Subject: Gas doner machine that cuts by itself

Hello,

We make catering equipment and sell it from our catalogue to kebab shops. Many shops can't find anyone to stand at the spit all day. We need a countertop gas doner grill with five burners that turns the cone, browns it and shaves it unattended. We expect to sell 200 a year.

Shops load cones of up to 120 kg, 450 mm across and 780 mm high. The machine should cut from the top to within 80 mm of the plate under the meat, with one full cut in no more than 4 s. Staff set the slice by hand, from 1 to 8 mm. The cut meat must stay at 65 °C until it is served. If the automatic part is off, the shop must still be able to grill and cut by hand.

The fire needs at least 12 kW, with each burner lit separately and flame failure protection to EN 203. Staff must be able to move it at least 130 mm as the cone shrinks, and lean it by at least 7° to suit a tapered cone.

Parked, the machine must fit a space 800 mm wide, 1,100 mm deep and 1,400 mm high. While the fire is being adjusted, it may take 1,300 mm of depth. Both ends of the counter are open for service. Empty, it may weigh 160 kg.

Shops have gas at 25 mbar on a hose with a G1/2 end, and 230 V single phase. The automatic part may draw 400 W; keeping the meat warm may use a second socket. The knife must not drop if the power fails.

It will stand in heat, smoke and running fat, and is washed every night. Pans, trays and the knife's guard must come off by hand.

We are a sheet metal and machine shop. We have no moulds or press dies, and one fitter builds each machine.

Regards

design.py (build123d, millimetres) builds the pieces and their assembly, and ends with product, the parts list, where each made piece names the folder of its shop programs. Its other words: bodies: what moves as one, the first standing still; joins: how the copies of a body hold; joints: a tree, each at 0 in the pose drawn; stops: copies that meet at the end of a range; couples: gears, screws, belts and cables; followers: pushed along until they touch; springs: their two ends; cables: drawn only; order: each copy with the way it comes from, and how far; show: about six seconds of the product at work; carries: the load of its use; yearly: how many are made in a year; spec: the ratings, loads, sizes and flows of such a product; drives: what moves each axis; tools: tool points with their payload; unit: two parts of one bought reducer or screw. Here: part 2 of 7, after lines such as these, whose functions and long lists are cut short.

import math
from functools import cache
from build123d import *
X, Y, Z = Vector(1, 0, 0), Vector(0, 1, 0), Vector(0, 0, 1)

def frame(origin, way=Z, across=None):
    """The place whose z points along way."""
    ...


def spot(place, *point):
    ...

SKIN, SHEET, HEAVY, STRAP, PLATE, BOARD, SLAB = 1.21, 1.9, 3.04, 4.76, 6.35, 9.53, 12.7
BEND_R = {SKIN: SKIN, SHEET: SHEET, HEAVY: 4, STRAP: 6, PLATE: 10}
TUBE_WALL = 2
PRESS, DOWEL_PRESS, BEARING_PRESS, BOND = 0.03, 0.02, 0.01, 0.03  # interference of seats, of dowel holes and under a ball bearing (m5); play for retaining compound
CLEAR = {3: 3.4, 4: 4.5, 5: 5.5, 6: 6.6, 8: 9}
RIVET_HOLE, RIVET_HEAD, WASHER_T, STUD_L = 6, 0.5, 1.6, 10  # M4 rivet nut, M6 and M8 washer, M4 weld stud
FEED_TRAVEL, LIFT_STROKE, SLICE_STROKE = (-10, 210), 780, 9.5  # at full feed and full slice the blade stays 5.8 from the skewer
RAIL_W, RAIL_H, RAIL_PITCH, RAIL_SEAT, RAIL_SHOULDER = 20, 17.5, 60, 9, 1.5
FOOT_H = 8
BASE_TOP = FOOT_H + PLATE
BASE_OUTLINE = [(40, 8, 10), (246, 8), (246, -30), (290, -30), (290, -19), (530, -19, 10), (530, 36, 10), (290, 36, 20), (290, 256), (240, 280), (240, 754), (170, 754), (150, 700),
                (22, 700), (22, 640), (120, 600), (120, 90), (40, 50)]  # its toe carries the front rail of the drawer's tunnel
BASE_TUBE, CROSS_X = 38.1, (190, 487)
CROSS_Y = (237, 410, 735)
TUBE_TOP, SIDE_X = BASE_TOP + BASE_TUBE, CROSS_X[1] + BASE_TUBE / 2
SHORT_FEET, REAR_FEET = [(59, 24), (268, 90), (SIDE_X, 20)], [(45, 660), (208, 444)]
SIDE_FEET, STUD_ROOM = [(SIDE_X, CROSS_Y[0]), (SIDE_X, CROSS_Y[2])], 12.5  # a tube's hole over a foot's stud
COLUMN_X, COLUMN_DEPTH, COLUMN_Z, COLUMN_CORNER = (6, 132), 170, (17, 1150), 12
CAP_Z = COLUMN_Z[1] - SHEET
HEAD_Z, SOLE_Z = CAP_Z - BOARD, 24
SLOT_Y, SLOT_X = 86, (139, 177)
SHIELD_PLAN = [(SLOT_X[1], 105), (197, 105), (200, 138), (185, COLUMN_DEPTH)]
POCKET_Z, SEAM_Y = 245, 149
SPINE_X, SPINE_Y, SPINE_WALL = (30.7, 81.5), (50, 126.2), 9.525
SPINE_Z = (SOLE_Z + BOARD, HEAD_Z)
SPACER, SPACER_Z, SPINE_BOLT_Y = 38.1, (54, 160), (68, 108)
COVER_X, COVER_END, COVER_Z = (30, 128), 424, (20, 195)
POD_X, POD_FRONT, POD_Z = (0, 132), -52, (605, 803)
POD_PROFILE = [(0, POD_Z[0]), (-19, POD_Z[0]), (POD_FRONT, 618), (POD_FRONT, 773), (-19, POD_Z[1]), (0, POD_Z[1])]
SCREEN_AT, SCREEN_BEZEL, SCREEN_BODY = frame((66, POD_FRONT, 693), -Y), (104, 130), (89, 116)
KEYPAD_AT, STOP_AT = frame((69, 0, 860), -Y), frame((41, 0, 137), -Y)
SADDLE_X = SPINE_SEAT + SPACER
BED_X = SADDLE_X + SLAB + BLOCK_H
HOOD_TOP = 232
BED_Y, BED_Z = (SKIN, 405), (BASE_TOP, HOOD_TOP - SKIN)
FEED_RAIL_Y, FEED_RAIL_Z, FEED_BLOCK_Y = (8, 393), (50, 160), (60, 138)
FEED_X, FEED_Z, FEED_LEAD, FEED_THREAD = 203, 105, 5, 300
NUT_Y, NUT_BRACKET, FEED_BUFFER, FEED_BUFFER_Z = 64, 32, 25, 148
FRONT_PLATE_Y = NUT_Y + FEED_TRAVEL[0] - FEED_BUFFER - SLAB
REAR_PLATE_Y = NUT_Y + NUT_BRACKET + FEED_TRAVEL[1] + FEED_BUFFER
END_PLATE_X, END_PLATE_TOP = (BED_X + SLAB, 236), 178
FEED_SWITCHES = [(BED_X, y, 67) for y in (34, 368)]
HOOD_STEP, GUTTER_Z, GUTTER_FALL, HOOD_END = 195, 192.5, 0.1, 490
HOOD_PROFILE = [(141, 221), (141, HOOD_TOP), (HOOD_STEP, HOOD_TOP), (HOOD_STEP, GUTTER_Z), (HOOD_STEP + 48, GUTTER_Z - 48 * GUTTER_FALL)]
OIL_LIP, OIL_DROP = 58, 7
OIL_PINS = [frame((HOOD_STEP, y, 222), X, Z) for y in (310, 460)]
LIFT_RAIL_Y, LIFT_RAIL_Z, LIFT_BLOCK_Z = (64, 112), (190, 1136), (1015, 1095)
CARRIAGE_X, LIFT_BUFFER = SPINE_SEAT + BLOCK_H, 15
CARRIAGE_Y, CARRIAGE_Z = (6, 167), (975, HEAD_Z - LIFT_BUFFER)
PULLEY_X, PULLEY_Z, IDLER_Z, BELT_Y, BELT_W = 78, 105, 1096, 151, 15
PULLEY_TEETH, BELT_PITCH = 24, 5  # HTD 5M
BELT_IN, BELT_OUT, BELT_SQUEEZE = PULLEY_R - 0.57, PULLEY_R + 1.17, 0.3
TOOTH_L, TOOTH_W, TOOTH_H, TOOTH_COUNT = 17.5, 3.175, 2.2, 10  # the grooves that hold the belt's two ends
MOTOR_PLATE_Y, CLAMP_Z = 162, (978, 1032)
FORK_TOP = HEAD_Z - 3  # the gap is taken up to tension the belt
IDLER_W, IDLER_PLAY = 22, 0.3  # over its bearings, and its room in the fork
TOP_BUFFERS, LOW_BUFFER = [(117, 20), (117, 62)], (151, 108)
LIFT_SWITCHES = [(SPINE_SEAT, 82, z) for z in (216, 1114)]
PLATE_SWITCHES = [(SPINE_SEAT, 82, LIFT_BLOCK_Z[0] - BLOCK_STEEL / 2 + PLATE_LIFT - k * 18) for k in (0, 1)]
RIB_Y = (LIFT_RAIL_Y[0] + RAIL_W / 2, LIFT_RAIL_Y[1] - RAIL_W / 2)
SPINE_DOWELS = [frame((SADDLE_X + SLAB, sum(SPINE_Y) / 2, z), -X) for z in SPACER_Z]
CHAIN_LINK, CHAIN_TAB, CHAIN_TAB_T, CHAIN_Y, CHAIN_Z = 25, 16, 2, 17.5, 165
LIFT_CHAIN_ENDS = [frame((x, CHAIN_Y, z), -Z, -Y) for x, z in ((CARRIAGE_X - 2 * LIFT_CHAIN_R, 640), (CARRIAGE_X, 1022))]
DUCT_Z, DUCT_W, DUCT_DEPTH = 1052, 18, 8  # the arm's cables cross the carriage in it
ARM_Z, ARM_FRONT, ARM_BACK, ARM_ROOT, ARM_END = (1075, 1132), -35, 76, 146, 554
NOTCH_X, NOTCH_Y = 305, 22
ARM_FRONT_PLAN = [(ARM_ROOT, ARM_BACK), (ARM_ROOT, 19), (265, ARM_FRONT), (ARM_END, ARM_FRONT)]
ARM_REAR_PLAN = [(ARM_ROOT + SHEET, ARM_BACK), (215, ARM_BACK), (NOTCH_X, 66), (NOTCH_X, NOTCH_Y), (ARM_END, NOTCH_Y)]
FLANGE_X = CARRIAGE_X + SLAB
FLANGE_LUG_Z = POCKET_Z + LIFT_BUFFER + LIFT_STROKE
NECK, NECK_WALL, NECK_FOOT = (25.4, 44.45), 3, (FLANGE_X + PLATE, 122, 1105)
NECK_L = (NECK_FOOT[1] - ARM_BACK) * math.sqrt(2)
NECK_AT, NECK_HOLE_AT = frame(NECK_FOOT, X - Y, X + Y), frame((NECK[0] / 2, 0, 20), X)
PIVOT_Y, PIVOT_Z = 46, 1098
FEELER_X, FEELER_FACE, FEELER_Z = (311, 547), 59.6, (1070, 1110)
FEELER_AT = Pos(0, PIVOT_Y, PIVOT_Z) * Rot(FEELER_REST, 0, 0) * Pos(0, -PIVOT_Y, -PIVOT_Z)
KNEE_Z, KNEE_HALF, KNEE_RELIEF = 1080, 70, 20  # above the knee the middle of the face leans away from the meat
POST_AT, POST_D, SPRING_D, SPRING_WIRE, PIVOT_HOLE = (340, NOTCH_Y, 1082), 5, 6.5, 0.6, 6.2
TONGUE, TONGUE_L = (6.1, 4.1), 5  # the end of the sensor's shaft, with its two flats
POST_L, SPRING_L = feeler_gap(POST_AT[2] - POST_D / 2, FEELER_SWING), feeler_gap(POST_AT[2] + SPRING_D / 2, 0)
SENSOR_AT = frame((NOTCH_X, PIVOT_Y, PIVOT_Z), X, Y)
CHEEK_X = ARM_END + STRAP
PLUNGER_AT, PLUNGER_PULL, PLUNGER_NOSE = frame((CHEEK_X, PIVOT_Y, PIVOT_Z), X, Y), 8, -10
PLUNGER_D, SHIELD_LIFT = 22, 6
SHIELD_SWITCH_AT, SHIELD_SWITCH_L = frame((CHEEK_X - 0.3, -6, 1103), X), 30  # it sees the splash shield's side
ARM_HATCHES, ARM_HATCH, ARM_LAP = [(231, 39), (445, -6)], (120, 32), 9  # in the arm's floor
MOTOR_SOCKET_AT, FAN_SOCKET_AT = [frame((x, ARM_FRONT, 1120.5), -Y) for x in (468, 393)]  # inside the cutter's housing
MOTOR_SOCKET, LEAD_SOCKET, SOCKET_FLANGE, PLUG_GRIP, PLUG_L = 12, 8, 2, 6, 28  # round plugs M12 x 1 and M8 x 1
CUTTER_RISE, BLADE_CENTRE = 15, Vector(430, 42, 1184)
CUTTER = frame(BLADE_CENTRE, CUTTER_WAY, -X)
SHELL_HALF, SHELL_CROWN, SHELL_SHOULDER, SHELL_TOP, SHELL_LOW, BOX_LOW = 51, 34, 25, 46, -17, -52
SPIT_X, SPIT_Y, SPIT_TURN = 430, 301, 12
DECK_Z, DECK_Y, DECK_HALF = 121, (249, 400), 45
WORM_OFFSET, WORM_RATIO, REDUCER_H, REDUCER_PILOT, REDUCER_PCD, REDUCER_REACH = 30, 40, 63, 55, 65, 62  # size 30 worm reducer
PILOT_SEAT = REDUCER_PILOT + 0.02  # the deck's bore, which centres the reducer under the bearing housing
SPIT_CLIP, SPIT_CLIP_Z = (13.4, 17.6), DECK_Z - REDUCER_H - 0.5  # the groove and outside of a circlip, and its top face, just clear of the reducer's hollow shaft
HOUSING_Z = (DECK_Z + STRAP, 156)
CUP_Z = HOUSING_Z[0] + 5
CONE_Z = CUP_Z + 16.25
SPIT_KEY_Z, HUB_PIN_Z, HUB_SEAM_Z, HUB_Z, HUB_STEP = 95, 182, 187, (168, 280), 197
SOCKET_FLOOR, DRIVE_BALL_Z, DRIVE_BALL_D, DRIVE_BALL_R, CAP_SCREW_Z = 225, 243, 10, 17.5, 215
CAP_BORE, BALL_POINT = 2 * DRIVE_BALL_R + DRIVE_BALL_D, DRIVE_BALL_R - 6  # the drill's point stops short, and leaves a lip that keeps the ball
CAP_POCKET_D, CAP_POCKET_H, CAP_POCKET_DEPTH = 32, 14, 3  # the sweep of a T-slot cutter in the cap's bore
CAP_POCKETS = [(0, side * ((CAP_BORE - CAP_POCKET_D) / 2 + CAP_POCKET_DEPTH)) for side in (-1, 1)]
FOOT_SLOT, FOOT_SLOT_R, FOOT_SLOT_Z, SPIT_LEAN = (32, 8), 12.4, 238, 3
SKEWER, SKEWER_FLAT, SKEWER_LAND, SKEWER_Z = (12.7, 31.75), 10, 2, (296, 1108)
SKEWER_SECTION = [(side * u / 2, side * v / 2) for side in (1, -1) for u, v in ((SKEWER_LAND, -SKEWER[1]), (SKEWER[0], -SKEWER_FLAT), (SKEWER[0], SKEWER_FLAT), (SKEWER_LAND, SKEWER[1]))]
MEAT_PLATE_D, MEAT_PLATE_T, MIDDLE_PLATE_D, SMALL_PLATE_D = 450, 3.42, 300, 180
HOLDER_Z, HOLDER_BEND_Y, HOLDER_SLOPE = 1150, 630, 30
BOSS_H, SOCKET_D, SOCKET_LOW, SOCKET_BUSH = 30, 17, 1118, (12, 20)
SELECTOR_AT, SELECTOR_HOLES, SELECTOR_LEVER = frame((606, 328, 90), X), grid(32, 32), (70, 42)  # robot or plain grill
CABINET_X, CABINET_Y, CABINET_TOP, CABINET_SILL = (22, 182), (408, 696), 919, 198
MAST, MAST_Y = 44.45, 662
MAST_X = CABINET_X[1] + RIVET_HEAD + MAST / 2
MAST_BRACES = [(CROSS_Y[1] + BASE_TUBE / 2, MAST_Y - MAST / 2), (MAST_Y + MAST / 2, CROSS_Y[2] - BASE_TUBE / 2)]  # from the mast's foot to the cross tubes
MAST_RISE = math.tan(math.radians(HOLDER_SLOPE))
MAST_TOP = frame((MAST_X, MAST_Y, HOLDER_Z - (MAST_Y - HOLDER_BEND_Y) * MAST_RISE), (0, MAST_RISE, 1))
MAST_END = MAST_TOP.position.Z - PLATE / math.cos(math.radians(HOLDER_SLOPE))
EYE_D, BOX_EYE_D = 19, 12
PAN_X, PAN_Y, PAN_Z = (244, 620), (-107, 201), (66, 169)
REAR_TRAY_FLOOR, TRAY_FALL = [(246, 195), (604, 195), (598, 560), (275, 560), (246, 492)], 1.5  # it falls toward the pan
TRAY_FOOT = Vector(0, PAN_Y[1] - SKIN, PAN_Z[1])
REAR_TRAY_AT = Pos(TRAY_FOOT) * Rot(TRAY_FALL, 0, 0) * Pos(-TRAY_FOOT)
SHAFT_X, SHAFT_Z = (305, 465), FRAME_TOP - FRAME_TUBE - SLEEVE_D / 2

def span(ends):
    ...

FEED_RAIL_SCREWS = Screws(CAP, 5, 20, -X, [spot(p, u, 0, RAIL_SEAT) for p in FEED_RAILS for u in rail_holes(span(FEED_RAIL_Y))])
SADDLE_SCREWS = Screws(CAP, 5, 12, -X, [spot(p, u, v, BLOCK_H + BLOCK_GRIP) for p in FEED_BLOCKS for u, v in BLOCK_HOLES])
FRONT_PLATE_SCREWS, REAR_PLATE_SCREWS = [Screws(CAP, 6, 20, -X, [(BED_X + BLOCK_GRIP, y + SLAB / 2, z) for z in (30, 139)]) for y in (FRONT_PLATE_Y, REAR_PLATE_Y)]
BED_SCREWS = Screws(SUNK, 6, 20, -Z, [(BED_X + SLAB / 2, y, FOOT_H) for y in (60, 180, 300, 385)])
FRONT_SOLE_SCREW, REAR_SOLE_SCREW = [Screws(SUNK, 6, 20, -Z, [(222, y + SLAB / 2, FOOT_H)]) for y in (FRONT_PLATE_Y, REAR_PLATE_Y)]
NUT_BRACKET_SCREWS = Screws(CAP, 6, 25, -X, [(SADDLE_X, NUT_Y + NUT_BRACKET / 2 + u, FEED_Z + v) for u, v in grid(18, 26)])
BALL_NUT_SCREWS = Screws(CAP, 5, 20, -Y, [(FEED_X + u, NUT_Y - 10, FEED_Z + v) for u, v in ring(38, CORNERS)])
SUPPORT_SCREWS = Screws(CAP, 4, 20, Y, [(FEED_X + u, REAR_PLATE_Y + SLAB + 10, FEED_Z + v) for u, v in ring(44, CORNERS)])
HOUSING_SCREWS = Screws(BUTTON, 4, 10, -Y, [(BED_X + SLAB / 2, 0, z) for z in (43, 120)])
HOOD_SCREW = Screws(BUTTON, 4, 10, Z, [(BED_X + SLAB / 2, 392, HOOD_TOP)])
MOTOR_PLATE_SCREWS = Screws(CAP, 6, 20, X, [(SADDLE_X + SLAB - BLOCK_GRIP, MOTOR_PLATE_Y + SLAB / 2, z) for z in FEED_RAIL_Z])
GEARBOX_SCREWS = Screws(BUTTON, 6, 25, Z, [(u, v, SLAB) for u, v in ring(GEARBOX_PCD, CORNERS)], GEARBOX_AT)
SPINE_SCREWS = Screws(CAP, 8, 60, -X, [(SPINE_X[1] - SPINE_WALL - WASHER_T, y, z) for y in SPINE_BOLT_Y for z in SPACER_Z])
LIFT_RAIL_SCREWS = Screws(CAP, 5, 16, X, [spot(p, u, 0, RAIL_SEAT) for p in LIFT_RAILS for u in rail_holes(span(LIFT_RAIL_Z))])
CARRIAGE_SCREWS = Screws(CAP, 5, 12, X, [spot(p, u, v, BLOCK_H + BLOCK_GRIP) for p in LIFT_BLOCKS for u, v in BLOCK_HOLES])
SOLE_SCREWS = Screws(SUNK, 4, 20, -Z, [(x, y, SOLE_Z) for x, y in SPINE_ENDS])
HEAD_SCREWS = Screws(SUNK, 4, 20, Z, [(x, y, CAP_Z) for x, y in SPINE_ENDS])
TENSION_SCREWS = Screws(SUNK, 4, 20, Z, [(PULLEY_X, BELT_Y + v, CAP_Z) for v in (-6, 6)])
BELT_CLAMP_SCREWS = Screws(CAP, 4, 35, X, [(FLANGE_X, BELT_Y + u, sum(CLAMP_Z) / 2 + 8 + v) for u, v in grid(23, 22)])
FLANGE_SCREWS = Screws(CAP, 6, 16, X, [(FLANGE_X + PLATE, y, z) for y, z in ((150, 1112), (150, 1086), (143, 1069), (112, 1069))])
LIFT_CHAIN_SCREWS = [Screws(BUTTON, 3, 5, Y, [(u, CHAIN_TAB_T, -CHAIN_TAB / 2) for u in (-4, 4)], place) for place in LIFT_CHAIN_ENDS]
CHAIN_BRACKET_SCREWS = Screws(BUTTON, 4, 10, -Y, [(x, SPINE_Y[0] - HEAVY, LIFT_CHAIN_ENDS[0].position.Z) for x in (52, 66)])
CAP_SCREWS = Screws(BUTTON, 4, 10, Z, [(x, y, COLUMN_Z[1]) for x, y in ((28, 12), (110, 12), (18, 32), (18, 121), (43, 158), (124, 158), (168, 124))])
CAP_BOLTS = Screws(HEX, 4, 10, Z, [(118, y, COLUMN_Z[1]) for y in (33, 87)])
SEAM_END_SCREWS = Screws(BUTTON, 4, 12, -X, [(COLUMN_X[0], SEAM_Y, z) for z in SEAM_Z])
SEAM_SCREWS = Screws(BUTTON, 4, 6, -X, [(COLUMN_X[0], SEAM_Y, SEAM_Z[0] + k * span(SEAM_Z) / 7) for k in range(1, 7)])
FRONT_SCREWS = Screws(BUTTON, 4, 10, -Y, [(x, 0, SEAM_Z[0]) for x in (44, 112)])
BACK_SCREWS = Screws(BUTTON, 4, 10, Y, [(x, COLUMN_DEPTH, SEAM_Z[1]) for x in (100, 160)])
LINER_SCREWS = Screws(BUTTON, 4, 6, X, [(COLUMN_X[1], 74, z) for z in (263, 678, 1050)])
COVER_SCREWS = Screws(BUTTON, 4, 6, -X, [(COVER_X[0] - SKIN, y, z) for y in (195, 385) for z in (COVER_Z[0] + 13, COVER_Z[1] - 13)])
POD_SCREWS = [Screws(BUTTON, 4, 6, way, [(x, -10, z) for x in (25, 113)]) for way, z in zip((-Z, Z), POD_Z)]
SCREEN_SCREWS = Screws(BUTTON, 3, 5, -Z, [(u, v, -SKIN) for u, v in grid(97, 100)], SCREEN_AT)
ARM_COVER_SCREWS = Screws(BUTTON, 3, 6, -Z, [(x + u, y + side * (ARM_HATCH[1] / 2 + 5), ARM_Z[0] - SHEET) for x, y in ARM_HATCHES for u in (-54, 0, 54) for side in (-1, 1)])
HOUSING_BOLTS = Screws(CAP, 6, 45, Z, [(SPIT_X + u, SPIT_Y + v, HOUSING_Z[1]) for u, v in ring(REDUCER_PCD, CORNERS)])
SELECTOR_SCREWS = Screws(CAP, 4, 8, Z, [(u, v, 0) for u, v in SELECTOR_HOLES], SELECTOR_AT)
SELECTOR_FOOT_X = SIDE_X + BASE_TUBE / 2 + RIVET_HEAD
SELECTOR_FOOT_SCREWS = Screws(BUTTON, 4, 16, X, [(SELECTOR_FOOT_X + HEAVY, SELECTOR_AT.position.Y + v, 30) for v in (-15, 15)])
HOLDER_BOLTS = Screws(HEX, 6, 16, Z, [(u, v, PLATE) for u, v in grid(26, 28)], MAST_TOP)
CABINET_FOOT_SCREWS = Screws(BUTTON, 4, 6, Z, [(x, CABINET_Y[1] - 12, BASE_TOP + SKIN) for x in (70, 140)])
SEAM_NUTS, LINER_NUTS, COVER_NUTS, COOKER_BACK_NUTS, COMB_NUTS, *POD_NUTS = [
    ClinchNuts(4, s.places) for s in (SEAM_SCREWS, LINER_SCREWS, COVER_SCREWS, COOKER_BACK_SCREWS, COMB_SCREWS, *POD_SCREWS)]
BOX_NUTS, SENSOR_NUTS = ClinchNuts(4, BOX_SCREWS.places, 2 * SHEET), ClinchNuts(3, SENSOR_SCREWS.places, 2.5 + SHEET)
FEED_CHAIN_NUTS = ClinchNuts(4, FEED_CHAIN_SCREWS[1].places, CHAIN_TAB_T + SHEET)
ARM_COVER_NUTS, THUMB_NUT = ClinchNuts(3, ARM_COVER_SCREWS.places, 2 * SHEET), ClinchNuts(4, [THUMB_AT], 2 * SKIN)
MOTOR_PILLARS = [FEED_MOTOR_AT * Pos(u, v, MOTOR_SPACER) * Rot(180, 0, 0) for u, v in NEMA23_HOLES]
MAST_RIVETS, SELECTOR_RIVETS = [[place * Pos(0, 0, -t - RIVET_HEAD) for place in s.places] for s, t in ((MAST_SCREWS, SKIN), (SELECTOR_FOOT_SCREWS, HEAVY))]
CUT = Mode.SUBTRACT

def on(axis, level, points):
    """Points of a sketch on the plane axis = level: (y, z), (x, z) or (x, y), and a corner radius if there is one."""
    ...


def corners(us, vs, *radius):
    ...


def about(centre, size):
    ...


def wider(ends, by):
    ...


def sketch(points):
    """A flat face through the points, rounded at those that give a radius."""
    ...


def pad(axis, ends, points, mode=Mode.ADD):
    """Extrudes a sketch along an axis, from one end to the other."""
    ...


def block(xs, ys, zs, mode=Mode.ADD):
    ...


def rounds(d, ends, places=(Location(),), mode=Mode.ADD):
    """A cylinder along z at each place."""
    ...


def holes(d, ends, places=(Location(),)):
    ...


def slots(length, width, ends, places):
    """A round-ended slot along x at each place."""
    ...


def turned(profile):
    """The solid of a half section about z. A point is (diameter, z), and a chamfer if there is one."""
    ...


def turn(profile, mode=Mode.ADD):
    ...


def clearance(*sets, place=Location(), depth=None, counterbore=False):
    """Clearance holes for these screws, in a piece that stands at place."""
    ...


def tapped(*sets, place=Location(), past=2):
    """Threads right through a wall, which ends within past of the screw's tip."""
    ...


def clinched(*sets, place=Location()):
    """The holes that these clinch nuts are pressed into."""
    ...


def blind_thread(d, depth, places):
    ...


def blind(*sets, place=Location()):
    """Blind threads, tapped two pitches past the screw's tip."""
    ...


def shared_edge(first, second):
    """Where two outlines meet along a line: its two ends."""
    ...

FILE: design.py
def fold(t, side, *panels):
    """Bent sheet. Each panel is drawn to sharp corners on the same face of the sheet, and meets an earlier one along a bend.
    The metal lies on that side of the first panel."""
    r, faces = BEND_R[t], [sketch(panel) for panel in panels]
    outlines = [[Vector(tuple(p)[:3]) for p in panel] for panel in panels]
    normals, bends = [faces[0].normal_at() * math.copysign(1, faces[0].normal_at().dot(Vector(side)))], []
    for k in range(1, len(panels)):
        j, (a, b) = next((j, edge) for j in range(k) if (edge := shared_edge(outlines[j], outlines[k])))
        way = (b - a).normalized()
        inward = [faces[i].normal_at().cross(way) for i in (j, k)]
        inward = [u if faces[i].is_inside((a + b) / 2 + u * 0.1) else -u for i, u in zip((j, k), inward)]
        angle, hinge = (-inward[0]).get_angle(inward[1]), (-inward[0]).cross(inward[1])
        normals.append(normals[j].rotate(Axis((0, 0, 0), hinge), angle))
        radius = r + t if inward[1].dot(normals[j]) > 0 else -r
        bends.append((j, k, a, b, inward, angle, hinge, radius, abs(radius) * math.tan(math.radians(angle) / 2)))
    for j, k, a, b, inward, angle, hinge, radius, setback in bends:
        relief = (b - a).normalized() * (r + 2 * t)
        for i, u in zip((j, k), inward):
            faces[i] = faces[i].cut(sketch([a - relief - u * t, b + relief - u * t, b + relief + u * setback, a - relief + u * setback])).faces().sort_by(SortBy.AREA)[-1]
    solids = [Solid.extrude(face, normal * t) for face, normal in zip(faces, normals)]
    for j, k, a, b, inward, angle, hinge, radius, setback in bends:
        way, ends = (b - a).normalized(), []
        for i, u in zip((j, k), inward):
            along = [[(Vector(v) - a).dot(way) for v in edge.vertices()] for edge in faces[i].edges()
                     if all(abs((Vector(v) - a).dot(u) - setback) < 1e-4 for v in edge.vertices())]
            ends.append(sorted(max(along, key=lambda s: min(max(s), (b - a).length) - max(min(s), 0))))
        p, q = [a + inward[0] * setback + way * s for s in (max(ends[0][0], ends[1][0]), min(ends[0][1], ends[1][1]))]
        solids.append(Solid.revolve(sketch([p, q, q + normals[j] * t, p + normals[j] * t]), angle, Axis(p + normals[j] * radius, hinge)))
    add(solids[0].fuse(*solids[1:], tol=1e-5))


def walls(axis, ends, line):
    """The panels of a strip that follows a line and runs along an axis."""
    return [on(axis, ends[0], [a, b]) + on(axis, ends[1], [b, a]) for a, b in zip(line, line[1:])]


def tray(xs, ys, zs, t, axis="z"):
    """The floor and four walls of a box that is open at zs[1]."""
    gap = t + 0.1  # the corners are welded tight, and the beads are left off
    (x0, x1), (y0, y1) = xs, ys
    rims = [[(x0 + gap, y0), (x1 - gap, y0)], [(x0 + gap, y1), (x1 - gap, y1)], [(x0, y0 + gap), (x0, y1 - gap)], [(x1, y0 + gap), (x1, y1 - gap)]]
    return [on(axis, zs[0], corners(xs, ys)), *(walls(axis, zs, rim)[0] for rim in rims)]


def box_tube(w, h, wall, ends):
    """A length of box section along z."""
    pad("z", ends, corners(about(0, w), about(0, h), 2))
    pad("z", ends, corners(about(0, w - 2 * wall), about(0, h - 2 * wall)), CUT)


def mitre(at, keep):
    """Saws off what lies behind the plane through at."""
    split(bisect_by=Plane(at, z_dir=keep), keep=Keep.TOP)


def wire(d, line, radius, wall=0):
    """Bent wire or tube along a flat line."""
    with BuildLine() as path:
        FilletPolyline(*line, radius=radius)
    start = Plane(line[0], z_dir=Vector(line[1]) - Vector(line[0]))
    sweep(Face(Wire.make_circle(d / 2, start), [Wire.make_circle(d / 2 - wall, start)] if wall else []), path.wire())


# ---------------------------------------------------------------- Base frame
def make_base_plate():
    with BuildPart() as plate:
        pad("z", (FOOT_H, BASE_TOP), BASE_OUTLINE)
        pad("z", (FOOT_H, BASE_TOP), corners((186, 228), (50, 195), 10), CUT)
        holes(10, (FOOT_H, BASE_TOP), [*SHORT_FEET, *REAR_FEET])  # M10
        clearance(BED_SCREWS, FRONT_SOLE_SCREW, REAR_SOLE_SCREW)
        tapped(CABINET_FOOT_SCREWS)
    return plate.part


def make_cross_tube():
    with BuildPart() as tube:
        box_tube(BASE_TUBE, BASE_TUBE, TUBE_WALL, (0, span(CROSS_X)))
    return tube.part


SIDE_TUBE_AT = frame((SIDE_X, CROSS_Y[0], BASE_TOP + BASE_TUBE / 2), Y)


def make_side_tube():
    length = CROSS_Y[2] - CROSS_Y[0]
    with BuildPart() as tube:
        box_tube(BASE_TUBE, BASE_TUBE, TUBE_WALL, (-BASE_TUBE / 2, length + BASE_TUBE / 2))
        holes(STUD_ROOM, (0, BASE_TUBE), [frame((0, 0, z), Y) for z in (0, length)])
        holes(RIVET_HOLE, (-TUBE_WALL, 0), [SIDE_TUBE_AT.inverse() * place for place in SELECTOR_RIVETS])
    return tube.part


def make_foot_plate():
    with BuildPart() as plate:
        pad("z", (0, PLATE), corners(about(0, 32), about(0, 32), 3))
        holes(10, (0, PLATE))  # M10
    return plate.part


def make_shaft_lug():
    with BuildPart() as lug:
        pad("z", (0, PLATE), [(-20, -42), (20, -42), (20, 15, 8), (-20, 15, 8)])
        holes(CLEAR[8], (0, PLATE))
    return lug.part


def make_spit_deck(allowance=0):
    """The pilots' seat is bored to size after bending; until then it keeps an allowance."""
    with BuildPart() as deck:
        top = DECK_Z + STRAP
        fold(STRAP, Y, *walls("x", about(SPIT_X, 2 * DECK_HALF), [(DECK_Y[0], TUBE_TOP), (DECK_Y[0], top), (DECK_Y[1], top), (DECK_Y[1], TUBE_TOP)]))
        holes(PILOT_SEAT - 2 * allowance, (DECK_Z, top), [(SPIT_X, SPIT_Y)])
        pad("y", DECK_Y, corners((SHAFT_X[1] - 11, SPIT_X + DECK_HALF + 5), (TUBE_TOP - 5, SHAFT_Z + 11), 4), CUT)  # a driver's way to the slide shaft's bolt
        clearance(HOUSING_BOLTS)
    return deck.part


def make_tray_rest():
    ys = (CROSS_Y[1] - 6, CROSS_Y[1] + 16)
    top = PAN_Z[1] + (ys[0] - TRAY_FOOT.Y) * math.tan(math.radians(TRAY_FALL))
    with BuildPart() as rest:
        fold(SHEET, X, *walls("y", ys, [(340, TUBE_TOP), (340, top), (522, top), (522, TUBE_TOP)]))
    return rest.part


def make_front_rest():
    xs, ys, tongue = (300, 522), about(CROSS_Y[0] + 5, 22), about(SPIT_X, 100)
    stop = REAR_TRAY_FLOOR[0][1] + 2 * SKIN
    outline = [(xs[0], ys[1]), (xs[0], ys[0]), (tongue[0], ys[0]), (tongue[0], stop), (tongue[1], stop), (tongue[1], ys[0]), (xs[1], ys[0]), (xs[1], ys[1])]
    top = [spot(REAR_TRAY_AT, x, y, PAN_Z[1]) for x, y in outline]
    legs = [[a, b, (b.X, b.Y, TUBE_TOP), (a.X, a.Y, TUBE_TOP)] for a, b in (top[:2], top[-2:])]
    with BuildPart() as rest:  # it carries the rear tray while the pan is out, and its tongue keeps the tray's lip over the pan
        fold(SHEET, -Z, top, *legs)
    return rest.part


def make_selector_plate():
    x, y, z = SELECTOR_AT.position
    ys, back = about(y, 54), x - HEAVY
    with BuildPart() as plate:
        fold(HEAVY, X, on("x", back, [(ys[0], TUBE_TOP), (ys[1], TUBE_TOP), (ys[1], z + 27, 8), (ys[0], z + 27, 8)]),
             *walls("y", ys, [(back, TUBE_TOP), (SELECTOR_FOOT_X, TUBE_TOP), (SELECTOR_FOOT_X, BASE_TOP)]))
        holes(8, (-HEAVY, 0), [SELECTOR_AT])
        clearance(SELECTOR_SCREWS, SELECTOR_FOOT_SCREWS)
    return plate.part


MAST_AT = Pos(MAST_X, MAST_Y, BASE_TOP)


def make_mast():
    with BuildPart() as mast:
        box_tube(MAST, MAST, TUBE_WALL, (0, MAST_END))
        mitre((0, 0, MAST_END - BASE_TOP), (0, -MAST_RISE, -1))
        holes(RIVET_HOLE, (-TUBE_WALL, 0), [MAST_AT.inverse() * place for place in MAST_RIVETS])
    return mast.part


BRACES = [frame((MAST_X, ys[0], BASE_TOP + BASE_TUBE / 2), Y) for ys in MAST_BRACES]


def make_front_brace():
    with BuildPart() as tube:
        box_tube(BASE_TUBE, BASE_TUBE, TUBE_WALL, (0, span(MAST_BRACES[0])))
        holes(STUD_ROOM, (0, BASE_TOP + BASE_TUBE / 2), [BRACES[0].inverse() * Pos(*REAR_FEET[1])])
    return tube.part


def make_rear_brace():
    with BuildPart() as tube:
        box_tube(BASE_TUBE, BASE_TUBE, TUBE_WALL, (0, span(MAST_BRACES[1])))
    return tube.part


def make_mast_cap():
    with BuildPart() as cap:
        pad("z", (-PLATE, 0), corners(about(0, MAST), (-24, 30), 3))
        tapped(HOLDER_BOLTS, place=MAST_TOP)
    return cap.part


def make_holder():
    left, right, half = MAST_X - MAST / 2, MAST_X + MAST / 2, 16
    with BuildPart() as holder:
        arm = [(left, HOLDER_BEND_Y), (left, 575, 30), (328, SPIT_Y - half, 25), (SPIT_X + half, SPIT_Y - half, 15), (SPIT_X + half, SPIT_Y + half, 15),
               (348, SPIT_Y + half, 10), (right, 580, 20), (right, HOLDER_BEND_Y)]
        tail = [(*spot(MAST_TOP, side * MAST / 2, 30, 0), 4) for side in (1, -1)]
        fold(PLATE, Z, on("z", HOLDER_Z, arm), [(left, HOLDER_BEND_Y, HOLDER_Z), (right, HOLDER_BEND_Y, HOLDER_Z), *tail])
        holes(SOCKET_D + 1, (HOLDER_Z, HOLDER_Z + PLATE), [(SPIT_X, SPIT_Y)])
        clearance(HOLDER_BOLTS)
    return holder.part


def make_socket_boss():
    with BuildPart() as boss:
        turn([(SOCKET_D + 0.1, 0, 0.5), (27, 0, 0.5), (27, BOSS_H, 0.5), (SOCKET_D + 0.1, BOSS_H, 0.5)])
        holes(6, (0, 15), [frame((0, 0, BOSS_H / 2), X)])  # M6
    return boss.part


def make_socket():
    seat = HOLDER_Z + PLATE + BOSS_H - SOCKET_LOW
    with BuildPart() as socket:
        turn([(0, 27.6), (SOCKET_BUSH[0], 24), (SOCKET_BUSH[0], 0), (SOCKET_D, 0, 0.5), (SOCKET_D, seat), (22, seat), (31, seat + 15), (31, seat + 18, 0.5), (0, seat + 18)])
    return socket.part


# ---------------------------------------------------------------- Spit
def make_bearing_housing():
    low, top = HOUSING_Z
    with BuildPart() as housing:  # 52 bore for a 30205 bearing and its seal
        turn([(44, low - 2, 0.5), (REDUCER_PILOT, low - 2, 0.5), (REDUCER_PILOT, low), (80, low, 0.5), (80, top, 0.5), (52 - PRESS, top, 0.8), (52 - PRESS, CUP_Z), (44, CUP_Z, 0.5)])
        clearance(HOUSING_BOLTS, place=Pos(SPIT_X, SPIT_Y))
    return housing.part


def make_spit_shaft():
    low, top, groove = SPIT_CLIP_Z - 3.5, HUB_STEP - 3, (SPIT_CLIP_Z - 1.1, SPIT_CLIP_Z)
    with BuildPart() as shaft:  # the circlip under the reducer keeps it down when the hub is pulled
        turn([(0, low), (14, low, 0.8), (14, groove[0]), (SPIT_CLIP[0], groove[0]), (SPIT_CLIP[0], groove[1]), (14, groove[1]), (14, DECK_Z + 3),
              (25 + PRESS, DECK_Z + 3, 1), (25 + PRESS, CONE_Z), (30, CONE_Z, 0.3), (30, HUB_Z[0], 1), (20, HUB_Z[0]), (20, top, 0.8), (0, top)])
        slots(25, 5 - DOWEL_PRESS, (4, 8), [frame((0, 0, SPIT_KEY_Z), X, Z)])  # DIN 6885 key 5 x 5 x 25
        holes(6, (-11, 11), [frame((0, 0, HUB_PIN_Z), Y)])
    return shaft.part


def make_hub():
    (low, top), neck, groove, bore = HUB_Z, CAP_BORE - 0.15, about(CAP_SCREW_Z, 5.4), DRIVE_BALL_D + 0.1
    seam = about(HUB_SEAM_Z, 1)
    with BuildPart() as hub:
        turn([(0, HUB_STEP), (20.04, HUB_STEP), (20.04, low, 0.5), (52.5, low, 0.5), (52.5, seam[0]), (51.5, seam[0]), (51.5, seam[1]), (53, seam[1]), (53, HUB_STEP, 0.5), (neck, HUB_STEP),
              (neck, groove[0]), (CAP_BORE - 2, groove[0]), (CAP_BORE - 2, groove[1]), (neck, groove[1]), (neck, top, 0.8), (30, top, 1), (30, SOCKET_FLOOR), (8.1, SOCKET_FLOOR), (8.1, SOCKET_FLOOR - 5), (0, SOCKET_FLOOR - 5)])
        holes(6 - DOWEL_PRESS, (-27, 27), [frame((0, 0, HUB_PIN_Z), Y)])
        seat = turned([(0, BALL_POINT), (bore, BALL_POINT + 0.3 * bore), (bore, CAP_BORE), (0, CAP_BORE)])
        add([frame((0, 0, DRIVE_BALL_Z), X * side) * seat for side in (-1, 1)], mode=CUT)
    return hub.part


def make_hub_cap():
    top = SKEWER_Z[0] - 7
    with BuildPart() as cap:  # its hardened bore keeps both balls in the spit's slots; a quarter turn brings two pockets behind them, and the spit idles
        turn([(CAP_BORE, HUB_STEP, 0.8), (62, HUB_STEP, 0.8), (62, top, 0.8), (CAP_BORE, top, 0.8)])
        holes(5, (0, 32), [frame((0, 0, CAP_SCREW_Z), Y)])  # M5
        holes(CAP_POCKET_D, about(DRIVE_BALL_Z, CAP_POCKET_H), CAP_POCKETS)  # their ramps push the balls home when the cap is turned back
    return cap.part


def make_spit_foot():
    low, land, top = SOCKET_FLOOR + 3, about(DRIVE_BALL_Z, 2), SKEWER_Z[0]
    with BuildPart() as foot:  # only its short land fits the hub, so that the spit can lean out from under the holder
        turn([(0, low), (20, low), (29.9, land[0]), (29.9, land[1]), (24, land[1]), (24, top - 7), (29.9, top - 7), (60, top - 2), (60, top, 0.5), (0, top)])
        slots(*FOOT_SLOT, (FOOT_SLOT_R, 20), [frame((0, 0, FOOT_SLOT_Z), way, Z) for way in (X, -X)])
    return foot.part

def make_drip_ring():
    top = SKEWER_Z[0] - 0.5
    with BuildPart() as skirt:  # what runs down the spit drips from its rim, outside the tray's collar
        turn([(60.05, top), (64, top), (84, top - 5), (84, top - 11), (81, top - 11), (74, top - 4), (60.05, top - 3.5)])
    return skirt.part


def make_skewer():
    with BuildPart() as skewer:
        pad("z", SKEWER_Z, SKEWER_SECTION)
    return skewer.part


def make_spit_point():
    with BuildPart() as point:
        turn([(0, 0), (10, 0), (10, 28), (3, 35), (0, 35)])
    return point.part


def make_small_plate():
    with BuildPart() as plate:
        rounds(SMALL_PLATE_D, (0, STRAP))
        pad("z", (0, STRAP), corners(about(0, SKEWER[0] + 0.4), about(0, SKEWER[1] + 0.4), 3), CUT)
    return plate.part


def slotted_plate(d, t, eyes=()):
    half, back, rim = SKEWER[0] / 2 + 0.2, SKEWER[1] / 2 + 0.2, d / 2
    with BuildPart() as plate:
        rounds(d, (0, t))
        pad("z", (0, t), [(-half, back, 3), (-half, -back), (-9, -40), (-9, -rim - 1), (9, -rim - 1), (9, -40), (half, -back), (half, back, 3)], CUT)
        fillet(plate.edges().filter_by(Axis.Z).group_by(Axis.Y)[0], 8)
        for eye in eyes:
            holes(10, (0, t), [eye])
    return plate.part


def make_middle_plate():
    return slotted_plate(MIDDLE_PLATE_D, HEAVY)


def make_meat_plate():
    return slotted_plate(MEAT_PLATE_D, MEAT_PLATE_T, [(0, MEAT_PLATE_D / 2 - 13)])


# ---------------------------------------------------------------- Feed axis
RAIL_GROOVE = RAIL_W + 0.4
RAIL_GROOVES = [z + (RAIL_GROOVE - RAIL_W) / 2 for z in FEED_RAIL_Z]


def make_feed_bed():
    xs = (BED_X - RAIL_SHOULDER, BED_X + SLAB)
    with BuildPart() as bed:
        block(xs, BED_Y, BED_Z)
        for z in RAIL_GROOVES:  # each rail lies against the lower flank
            block((xs[0], BED_X), BED_Y, about(z, RAIL_GROOVE), CUT)
        pad("x", xs, corners((NUT_Y + FEED_TRAVEL[0] - 9, NUT_Y + NUT_BRACKET + FEED_TRAVEL[1] + 9), about(FEED_Z, 48), 7), CUT)  # the nut bracket runs in it
        tapped(FEED_RAIL_SCREWS)
        holes(8, (-RAIL_SHOULDER, SLAB), [frame(p, X) for p in FEED_SWITCHES])  # M8 x 1
        clearance(FRONT_PLATE_SCREWS, REAR_PLATE_SCREWS, counterbore=True)
        blind(BED_SCREWS, HOUSING_SCREWS, HOOD_SCREW)
    return bed.part


def feed_end_plate(y, bore, *edge_screws):
    ys = (y, y + SLAB)
    pad("y", ys, [(END_PLATE_X[0], BASE_TOP), (END_PLATE_X[1], BASE_TOP), (END_PLATE_X[1], END_PLATE_TOP - 10, 8), (END_PLATE_X[0], END_PLATE_TOP - 10)])
    holes(bore, ys, [frame((FEED_X, 0, FEED_Z), Y)])
    holes(6, ys, [frame((FEED_X, 0, FEED_BUFFER_Z), Y)])  # M6
    holes(16, ys, [frame((FEED_X + 10, 0, 52), Y)])  # cable way
    blind(*edge_screws)


def make_front_end_plate():
    with BuildPart() as plate:
        feed_end_plate(FRONT_PLATE_Y, 26 + BOND, FRONT_PLATE_SCREWS, FRONT_SOLE_SCREW)
    return plate.part


def make_rear_end_plate():
    with BuildPart() as plate:  # 36 bore for an FK12 support, NEMA 23 holes
        feed_end_plate(REAR_PLATE_Y, 36, REAR_PLATE_SCREWS, REAR_SOLE_SCREW)
        tapped(SUPPORT_SCREWS, past=4)
        holes(5, (-SLAB, 0), MOTOR_PILLARS)  # M5
    return plate.part


def make_nut_bracket():
    ys, root = (NUT_Y, NUT_Y + NUT_BRACKET), SADDLE_X + SLAB
    low, high = about(FEED_Z, 44)
    with BuildPart() as bracket:
        pad("y", ys, [(root, low), (FEED_X + 24, low, 5), (FEED_X + 24, FEED_BUFFER_Z + 12, 5), (FEED_X - 22, FEED_BUFFER_Z + 12, 5), (FEED_X - 22, high, 6.5), (root, high)])
        holes(28.02, ys, [frame((FEED_X, 0, FEED_Z), Y)])
        blind(BALL_NUT_SCREWS, NUT_BRACKET_SCREWS)
    return bracket.part


def make_saddle():
    with BuildPart() as saddle:
        pad("x", (SADDLE_X, SADDLE_X + SLAB), corners((24, 178), (24, 186), 5))
        clearance(SADDLE_SCREWS, MOTOR_PLATE_SCREWS, counterbore=True)
        clearance(NUT_BRACKET_SCREWS)
        holes(8, (SADDLE_X, SADDLE_X + SLAB), [frame((0, y, z), X) for y in SPINE_BOLT_Y for z in SPACER_Z])  # M8
        holes(8 - DOWEL_PRESS, (0, SLAB), SPINE_DOWELS)
    return saddle.part


def make_housing_front():
    (left, _), (_, top), (step, _), (_, gutter) = HOOD_PROFILE[:4]
    left, top = left + 3, top - SKIN
    with BuildPart() as front:
        fold(SKIN, Y, on("y", 0, [(left, 8), (243, 8), (243, gutter - 8), (178, gutter - 8), (178, 207), (step - 3, 207), (step - 3, top), (left, top)]),
             on("x", left, corners((0, 7), (BASE_TOP + 2, top))))
        clearance(HOUSING_SCREWS)
    return front.part


def make_hood():
    lip, top, *rest = walls("y", (0, HOOD_END), HOOD_PROFILE)
    (left, low), _, (right, _) = HOOD_PROFILE[:3]
    near, past = CABINET_Y[0] - 2, CABINET_X[1] + 2
    with BuildPart() as hood:
        fold(SKIN, -Z, on("z", HOOD_TOP, [(left, 0), (right, 0), (right, HOOD_END), (past, HOOD_END), (past, near), (left, near)]),
             on("x", left, corners((0, near), (low, HOOD_TOP))), *rest)
        clearance(HOOD_SCREW)
    return hood.part


def make_oil_shield():
    slope = math.hypot(1, GUTTER_FALL)
    x, z = HOOD_STEP + SKIN, GUTTER_Z + SKIN * (slope - GUTTER_FALL)
    lip = (HOOD_STEP + OIL_LIP, z - (OIL_LIP - SKIN) * GUTTER_FALL)
    with BuildPart() as shield:  # it lies in the hood's gutter, drips into the pan and the rear tray, and lifts off its two pins
        fold(SKIN, -X, *walls("y", (0, HOOD_END), [(x, HOOD_TOP - 1), (x, z), lip, (lip[0], lip[1] - 8)]))
        slots(OIL_DROP + 4.4, 4.4, (0, SKIN), [pin * Pos(-OIL_DROP / 2, 0) for pin in OIL_PINS])  # keyholes
        holes(8, (0, SKIN), [pin * Pos(-OIL_DROP, 0) for pin in OIL_PINS])
    return shield.part


# ---------------------------------------------------------------- Column and lift axis
SPINE_AT = Pos(sum(SPINE_X) / 2, sum(SPINE_Y) / 2, 0)


def make_spine():
    with BuildPart() as spine:
        box_tube(span(SPINE_X), span(SPINE_Y), SPINE_WALL, SPINE_Z)
        skim, half = (span(SPINE_X) / 2 - RAIL_SHOULDER, span(SPINE_X) / 2), span(SPINE_Y) / 2
        block(skim, (-half, half), SPINE_Z, CUT)
        block(skim, [y - SPINE_AT.position.Y for y in RIB_Y], (LIFT_RAIL_Z[0], SPINE_Z[1]))  # the rib that the milling leaves sets both rails parallel
        holes(8, (SLAB + SPACER, SLAB + SPACER + SPINE_WALL), [SPINE_AT.inverse() * place for place in SPINE_DOWELS])
        clearance(SPINE_SCREWS, place=SPINE_AT)
        holes(16.5, (1, span(SPINE_X)), [SPINE_AT.inverse() * place for place in SPINE_SCREWS.places])  # screws and washers pass the near wall
        tapped(LIFT_RAIL_SCREWS, CHAIN_BRACKET_SCREWS, place=SPINE_AT, past=3)
        holes(8, (-SPINE_WALL, RAIL_SHOULDER), [SPINE_AT.inverse() * frame(p, X) for p in LIFT_SWITCHES + PLATE_SWITCHES])  # M8 x 1
        holes(16, (0, span(SPINE_Y)), [frame((0, 0, PULLEY_Z + 70), Y)])  # the switches' leads leave here
        blind(SOLE_SCREWS, HEAD_SCREWS, place=SPINE_AT)
    return spine.part


def make_spine_spacer():
    middle = sum(SPINE_Y) / 2
    with BuildPart() as spacer:
        block(about(0, SPACER), about(0, SPACER), about(0, span(SPINE_Y)))
        holes(CLEAR[8], about(0, SPACER), [frame((0, 0, y - middle), X) for y in SPINE_BOLT_Y])
        holes(8, about(0, SPACER), [frame((0, 0, 0), X)])
    return spacer.part


def make_chain_bracket():
    x, _, z = LIFT_CHAIN_ENDS[0].position
    with BuildPart() as bracket:
        fold(HEAVY, X, *walls("z", about(z, 2 * CHAIN_TAB), [(x, CARRIAGE_Y[0]), (x, SPINE_Y[0]), (74, SPINE_Y[0])]))
        tapped(LIFT_CHAIN_SCREWS[0])
        clearance(CHAIN_BRACKET_SCREWS)
    return bracket.part


INSIDE_X, INSIDE_BACK = COLUMN_X[0] + SKIN + SHEET, COLUMN_DEPTH - SHEET
INSIDE_FRONT = [(INSIDE_X, COLUMN_CORNER + 1), (COLUMN_X[0] + COLUMN_CORNER + 3, SKIN)]


def make_column_sole():
    zs = (SOLE_Z, SOLE_Z + BOARD)
    with BuildPart() as sole:
        pad("z", zs, [*INSIDE_FRONT, (SADDLE_X - 1, SKIN), (SADDLE_X - 1, 158), (INSIDE_X, 158)])
        clearance(SOLE_SCREWS)
        blind(FRONT_SCREWS)
        blind_thread(4, 14, [SEAM_END_SCREWS.places[0]])
    return sole.part


def make_column_head():
    right = COLUMN_X[1] - SKIN
    with BuildPart() as head:
        pad("z", (HEAD_Z, CAP_Z), [*INSIDE_FRONT, (right, SKIN + 3), (right, 100), (176, 108), (176, INSIDE_BACK), (INSIDE_X + 4, INSIDE_BACK), (INSIDE_X, INSIDE_BACK - 4)])
        clearance(HEAD_SCREWS, TENSION_SCREWS)
        tapped(CAP_SCREWS, CAP_BOLTS)
        holes(4, (HEAD_Z, CAP_Z), TOP_BUFFERS)  # M4
        blind(BACK_SCREWS)
        blind_thread(4, 14, [SEAM_END_SCREWS.places[1]])
    return head.part


def make_motor_plate():
    ys = (MOTOR_PLATE_Y, MOTOR_PLATE_Y + SLAB)
    with BuildPart() as plate:  # 60 bore for the gearbox's pilot
        pad("y", ys, [(38, 42, 8), (SADDLE_X, 42), (SADDLE_X, 168), (70, 168, 8), (38, 140, 8)])
        holes(60.02, ys, [frame((PULLEY_X, 0, PULLEY_Z), Y)])
        clearance(GEARBOX_SCREWS)
        blind(MOTOR_PLATE_SCREWS)
    return plate.part


def make_lift_carriage():
    with BuildPart() as carriage:
        pad("x", (CARRIAGE_X, FLANGE_X), corners(CARRIAGE_Y, CARRIAGE_Z, 4))
        block((FLANGE_X - DUCT_DEPTH, FLANGE_X), CARRIAGE_Y, about(DUCT_Z, DUCT_W), CUT)
        pad("x", (CARRIAGE_X, FLANGE_X), corners((12, 42), about(DUCT_Z, DUCT_W - 2), 7), CUT)
        tapped(LIFT_CHAIN_SCREWS[1], past=10)
        clearance(CARRIAGE_SCREWS, counterbore=True)
        clearance(BELT_CLAMP_SCREWS)
        tapped(FLANGE_SCREWS, past=4)
    return carriage.part


CLAMP_X, CLAMP_Y = PULLEY_X + BELT_IN, about(BELT_Y, 32)


def make_belt_clamp():
    with BuildPart() as clamp:
        pad("x", (CLAMP_X, CARRIAGE_X), corners(CLAMP_Y, CLAMP_Z, 2))
        block((CLAMP_X, PULLEY_X + BELT_OUT - BELT_SQUEEZE), about(BELT_Y, BELT_W + 0.4), CLAMP_Z, CUT)
        clearance(BELT_CLAMP_SCREWS)
    return clamp.part


TEETH_Z = [sum(CLAMP_Z) / 2 + (k - (TOOTH_COUNT - 1) / 2) * BELT_PITCH for k in range(TOOTH_COUNT)]


def make_clamp_plate():
    with BuildPart() as plate:  # each end of the belt lies in five grooves
        pad("x", (CLAMP_X - BOARD, CLAMP_X), corners(CLAMP_Y, CLAMP_Z, 2))
        slots(TOOTH_L, TOOTH_W, (-TOOTH_H, 0), [frame((CLAMP_X, BELT_Y, z), X) for z in TEETH_Z])
        fillet(plate.edges().filter_by_position(Axis.X, *about(CLAMP_X - TOOTH_H, 0.1)), TOOTH_W / 2 - 0.01)
        tapped(BELT_CLAMP_SCREWS)
    return plate.part


def make_idler_fork():
    xs, low = about(PULLEY_X, 20), IDLER_Z - 11
    with BuildPart() as fork:
        block(xs, about(BELT_Y, 32), (low, FORK_TOP))
        pad("x", xs, corners(about(BELT_Y, IDLER_W + IDLER_PLAY), (low - 10, IDLER_Z + 23), 4), CUT)
        holes(8 - DOWEL_PRESS, about(BELT_Y, 32), [frame((PULLEY_X, 0, IDLER_Z), Y)])
        tapped(TENSION_SCREWS, past=12)
    return fork.part


def make_column_front():
    (left, right), (low, top) = COLUMN_X, (COLUMN_Z[0], CAP_Z)
    plan = [(left, SEAM_Y + 9), (left, COLUMN_CORNER), (left + COLUMN_CORNER, 0), (right, 0)]
    with BuildPart() as front:
        fold(SKIN, X, *walls("z", (low, top), plan), on("x", right, [(0, low), (20, low), (20, 190), (SLOT_Y - 4, 190), (SLOT_Y - 4, top), (0, top)]))
        holes(22.3, (-SKIN, 0), [STOP_AT])
        holes(30, (-SKIN, 0), [frame((60, 0, 740), -Y)])  # the screen's cable
        slots(20, 6, (-SKIN, 0), [KEYPAD_AT * Pos(0, -30)])  # the keypad's tail
        clearance(SEAM_SCREWS, SEAM_END_SCREWS, FRONT_SCREWS, LINER_SCREWS)
    return front.part


def make_slot_liner():
    x = COLUMN_X[1] - SKIN
    with BuildPart() as liner:
        fold(SHEET, -X, *walls("z", (POCKET_Z + 2, HEAD_Z - 1), [(x, 62), (x, SLOT_Y), (SLOT_X[0] + 1, SLOT_Y)]))
        clinched(LINER_NUTS)
    return liner.part


def make_column_back():
    left, low, corner = COLUMN_X[0] + SKIN, POCKET_Z - STRAP, SHIELD_PLAN[-1][0]
    back = [(left, COLUMN_Z[0]), (COVER_X[0] - 2, COLUMN_Z[0]), (COVER_X[0] - 2, COVER_Z[1] - SHEET - 1), (COLUMN_X[1], COVER_Z[1] - SHEET - 1), (COLUMN_X[1], low),
            (corner, low), (corner, CAP_Z), (left, CAP_Z)]
    with BuildPart() as shell:
        fold(SHEET, -Y, on("y", COLUMN_DEPTH, back), on("x", left, corners((SEAM_Y - 12, COLUMN_DEPTH), (COLUMN_Z[0], CAP_Z))), *walls("z", (low, CAP_Z), SHIELD_PLAN[::-1]))
        clinched(SEAM_NUTS)
        clearance(SEAM_END_SCREWS, BACK_SCREWS)
    return shell.part


def make_buffer_shelf():
    with BuildPart() as shelf:
        pad("z", (POCKET_Z - STRAP, POCKET_Z), [(136, 94, 5), (166, 94, 5), (174, 105 + SHEET), (191, 105 + SHEET), (196, 136, 5), (180, INSIDE_BACK), (156, INSIDE_BACK), (156, 130, 5), (136, 130, 5)])
        holes(4, (POCKET_Z - STRAP, POCKET_Z), [LOW_BUFFER])  # M4
    return shelf.part


def make_column_cap():
    left, right = COLUMN_X
    edge = [(151, 48), (192, 100)]
    drip = Vector(edge[1][1] - edge[0][1], edge[0][0] - edge[1][0], 0).normalized() * 10 - Z * 9
    with BuildPart() as cap:
        outline = [(left, COLUMN_CORNER), (left + COLUMN_CORNER, 0), (right, 0, 3), (right, 48), *edge, *SHIELD_PLAN[1:], (left, COLUMN_DEPTH, 4)]
        a, b = [Vector(*p, COLUMN_Z[1]) for p in edge]
        fold(SHEET, -Z, on("z", COLUMN_Z[1], outline), [a, b, b + drip + (a - b) * 0.08, a + drip + (b - a) * 0.08])
        clearance(CAP_SCREWS, CAP_BOLTS)
    return cap.part


def make_motor_cover():
    (left, right), (low, top) = COVER_X, COVER_Z
    with BuildPart() as cover:
        fold(SHEET, X, *walls("y", (COLUMN_DEPTH + 10, COVER_END), [(left, low + 22), (left, low), (right, low), (right, top)]),
             on("z", top, [(left, COLUMN_DEPTH), (right - 8, COLUMN_DEPTH), (right - 8, COLUMN_DEPTH + 10), (right, COLUMN_DEPTH + 10), (right, COVER_END), (left, COVER_END)]),
             on("x", left, corners((COLUMN_DEPTH, COVER_END), (top - 22, top))))
        clinched(COVER_NUTS, FEED_CHAIN_NUTS)
    return cover.part


def make_motor_lid():
    xs = (COVER_X[0] - SKIN, COVER_X[0])
    with BuildPart() as lid:
        pad("x", xs, corners((COLUMN_DEPTH + 1, COVER_END), (COVER_Z[0] + 2, COVER_Z[1] - 2), 3))
        holes(10, xs, [frame((0, 263, 88), X)])
        clearance(COVER_SCREWS)
    return lid.part


def make_pod():
    with BuildPart() as pod:
        fold(SKIN, Z, *walls("x", (POD_X[0] + SKIN, POD_X[1] - SKIN), POD_PROFILE))
        add(SCREEN_AT * Solid.extrude(sketch(on("z", 0, corners(*[about(0, s + 0.6) for s in SCREEN_BODY]))), -Z * SKIN), mode=CUT)
        clearance(*POD_SCREWS, SCREEN_SCREWS)
    return pod.part


def make_pod_side():
    with BuildPart() as side:
        pad("x", (0, SKIN), [POD_PROFILE[0], *[(*p, 2 * SKIN) for p in POD_PROFILE[1:-1]], POD_PROFILE[-1]])
    return side.part


POD_BRACKETS = [Pos(69, 0, POD_Z[1] - SKIN), Pos(69, 0, POD_Z[0] + SKIN) * Rot(0, 180, 0)]


def make_pod_bracket():
    with BuildPart() as bracket:
        fold(SHEET, -Y, *walls("x", about(0, 102), [(0, -16), (0, 0), (-16, 0)]))
        clinched(POD_NUTS[1], place=POD_BRACKETS[0])
    return bracket.part


# ---------------------------------------------------------------- Arm and feeler
WALL_Z = (ARM_Z[0] + SHEET, ARM_Z[1] - SHEET)
ARM_PLAN = [(*ARM_FRONT_PLAN[1], 4), (*ARM_FRONT_PLAN[2], 4), ARM_FRONT_PLAN[3], *ARM_REAR_PLAN[:0:-1], ARM_FRONT_PLAN[0]]


def make_arm_flange():
    with BuildPart() as flange:  # its foot meets the lower buffer
        fold(PLATE, X, on("x", FLANGE_X, [(97, FLANGE_LUG_Z), (126, FLANGE_LUG_Z), (126, 1060, 3), (158, 1060, 3), (158, 1133, 4), (97, 1133, 4)]),
             on("z", FLANGE_LUG_Z, [(FLANGE_X, 97), (165, 97, 4), (165, 126, 4), (FLANGE_X, 126)]))
        clearance(FLANGE_SCREWS)
    return flange.part


def make_arm_neck():
    with BuildPart() as neck:
        box_tube(*NECK, NECK_WALL, (-NECK[0], NECK_L + NECK[0]))
        mitre((0, 0, 0), X + Z)
        mitre((0, 0, NECK_L), X - Z)
        holes(EYE_D, (-NECK_WALL, 0), [NECK_HOLE_AT])  # the cables leave here
    return neck.part


def make_arm_front():
    with BuildPart() as front:
        fold(SHEET, X, *walls("z", WALL_Z, ARM_FRONT_PLAN))
        holes(MOTOR_SOCKET + 0.2, (-SHEET, 0), [MOTOR_SOCKET_AT])
        holes(LEAD_SOCKET + 0.2, (-SHEET, 0), [FAN_SOCKET_AT])
    return front.part


def make_arm_rear():
    with BuildPart() as rear:
        fold(SHEET, -Y, *walls("z", WALL_Z, ARM_REAR_PLAN))
        holes(22, (-SHEET, 0), [frame((NECK_FOOT[0] + NECK_FOOT[1] - ARM_BACK, ARM_BACK, NECK_FOOT[2]), Y)])  # cable way into the neck
        holes(20.3, (-SHEET, 0), [SENSOR_AT])
        holes(POST_D + 0.5, (-SHEET, 0), [frame(POST_AT, Y)])
        clinched(SENSOR_NUTS)
    return rear.part


def make_arm_skin():
    with BuildPart() as skin:
        pad("z", (0, SHEET), ARM_PLAN)
    return skin.part


def make_arm_floor():
    zs = (ARM_Z[0], WALL_Z[0])
    with BuildPart() as floor:  # one hatch lies under the neck and the angle sensor, the other under the cutter's sockets
        pad("z", zs, ARM_PLAN)
        for x, y in ARM_HATCHES:
            pad("z", zs, corners(about(x, ARM_HATCH[0]), about(y, ARM_HATCH[1]), 6), CUT)
        clinched(ARM_COVER_NUTS)
    return floor.part


ARM_COVERS = [Pos(x, y, ARM_Z[0] - SHEET) for x, y in ARM_HATCHES]


def make_arm_cover():
    with BuildPart() as cover:  # bedded in food-grade silicone
        pad("z", (0, SHEET), corners(*[about(0, s + 2 * ARM_LAP) for s in ARM_HATCH], 4))
        holes(CLEAR[3], (0, SHEET), [spot(ARM_COVERS[0].inverse() * place, 0, 0, 0) for place in ARM_COVER_SCREWS.places[:6]])
    return cover.part


def make_arm_end():
    with BuildPart() as end:
        pad("x", (ARM_END, CHEEK_X), corners((ARM_FRONT + 1.5, 65), ARM_Z, 3))
        holes(12, (-10, 0), [PLUNGER_AT])  # M12 x 1
        holes(8, (-STRAP, 1), [SHIELD_SWITCH_AT])  # M8 x 1
    return end.part


def make_splash_shield():
    y, x, top, knee, low, peak = ARM_FRONT - 2 * SKIN - 0.1, CHEEK_X + SKIN, ARM_Z[1] + SKIN, 1062, 1058, 1224
    left, gap, notch = 294, about(BLADE_CENTRE.X, 2 * SHELL_HALF + 6), PLUNGER_D + 0.1
    with BuildPart() as shield:  # it hangs on the arm and on the plunger's body; lifted, it draws off to the front
        fold(SKIN, Y, on("y", y, [(left, knee), (x - 4, knee), (x - 4, knee + 3), (x, knee + 3), (x, top), (gap[1], top), (gap[1], 1076, 5), (gap[0], 1076, 5), (gap[0], top), (left, top)]),
             on("x", x, [(y, knee + 3), (-19, low), (80, low, 3), (80, peak), (26, peak), (y, top + 3)]),
             [(left, y, knee), (x - 4, y, knee), (x - 4, -21, low, 3), (left, -21, low, 3)],
             [(x, 29, peak), (x, 80, peak), (x - 15, 80, peak + 9, 3), (x - 15, 29, peak + 9, 3)],
             *[on("z", top, corners(xs, (y, y + 16))) for xs in ((left, gap[0]), (gap[1], x - 8))])
        slots(44, 4, (0, SKIN), [frame((middle, y, 1088), Y) for middle in wider(gap, 12)])
        slots(SHIELD_LIFT + notch, notch, (0, SKIN), [PLUNGER_AT * Pos(0, -SHIELD_LIFT / 2) * Rot(0, 0, 90)])
        slots(40 + notch, notch, (0, SKIN), [PLUNGER_AT * Pos(20, -SHIELD_LIFT)])
    return shield.part

def make_feeler():
    (left, right), (low, top) = FEELER_X, FEELER_Z
    tail = [(*tuple(spot(FEELER_AT.inverse(), 0, NOTCH_Y, z))[1:], 2) for z in (1114, 1126)]  # at rest it lies on the arm's wall
    ear = [(FEELER_FACE, PIVOT_Z - 10), (PIVOT_Y - 8, PIVOT_Z - 10, 6), *tail, (FEELER_FACE - 6, top), (FEELER_FACE, top)]
    (a, b), (c, d) = about(BLADE_CENTRE.X, 2 * KNEE_HALF + 12), about(BLADE_CENTRE.X, 2 * KNEE_HALF)
    face = [(left, low), (right, low), (right, top), (b, top, 2), (b, KNEE_Z), (a, KNEE_Z), (a, top, 2), (left, top)]
    back = FEELER_FACE - (top - KNEE_Z) * math.tan(math.radians(KNEE_RELIEF))
    with BuildPart() as feeler:
        fold(SHEET, -Y, on("y", FEELER_FACE, face), on("x", left, ear), on("x", right, ear), [(c, FEELER_FACE, KNEE_Z), (d, FEELER_FACE, KNEE_Z), (d, back, top, 2), (c, back, top, 2)],
             [(left + 25, FEELER_FACE, low), (right - 25, FEELER_FACE, low), (right - 35, FEELER_FACE - 9, low - 13), (left + 35, FEELER_FACE - 9, low - 13)])
        holes(PIVOT_HOLE, (right - SHEET, right), [frame((0, PIVOT_Y, PIVOT_Z), X)])
        pad("x", (left, left + SHEET), corners(about(PIVOT_Y, TONGUE[0] + 0.4), about(PIVOT_Z, TONGUE[1] + 0.1)), CUT)  # on the flats of the sensor's shaft; long enough to swing off it
    return feeler.part


def make_feeler_post():
    seat = SPRING_D - 2 * SPRING_WIRE + 0.1
    with BuildPart() as post:  # the spring's first coils grip its root, and its end stops the feeler
        turn([(0, -SHEET), (seat, -SHEET), (seat, 2), (POST_D, 3), (POST_D, POST_L, 0.3), (0, POST_L)])
    return post.part


def make_feeler_spring():
    with BuildPart() as spring:  # 7 N at rest, 5 N on the meat
        rounds(SPRING_D, (0, SPRING_L))
        holes(SPRING_D - 2 * SPRING_WIRE, (0, SPRING_L))
    return spring.part


# ---------------------------------------------------------------- Cutter
SHELL_SECTION = [(-SHELL_HALF, SHELL_SHOULDER), (-SHELL_CROWN, SHELL_TOP), (SHELL_CROWN, SHELL_TOP), (SHELL_HALF, SHELL_SHOULDER)]


def in_cutter(y, z):
    """A point of the arm's side view, in the cutter's."""
    return tuple(spot(CUTTER.inverse(), BLADE_CENTRE.X, y, z))[1:]
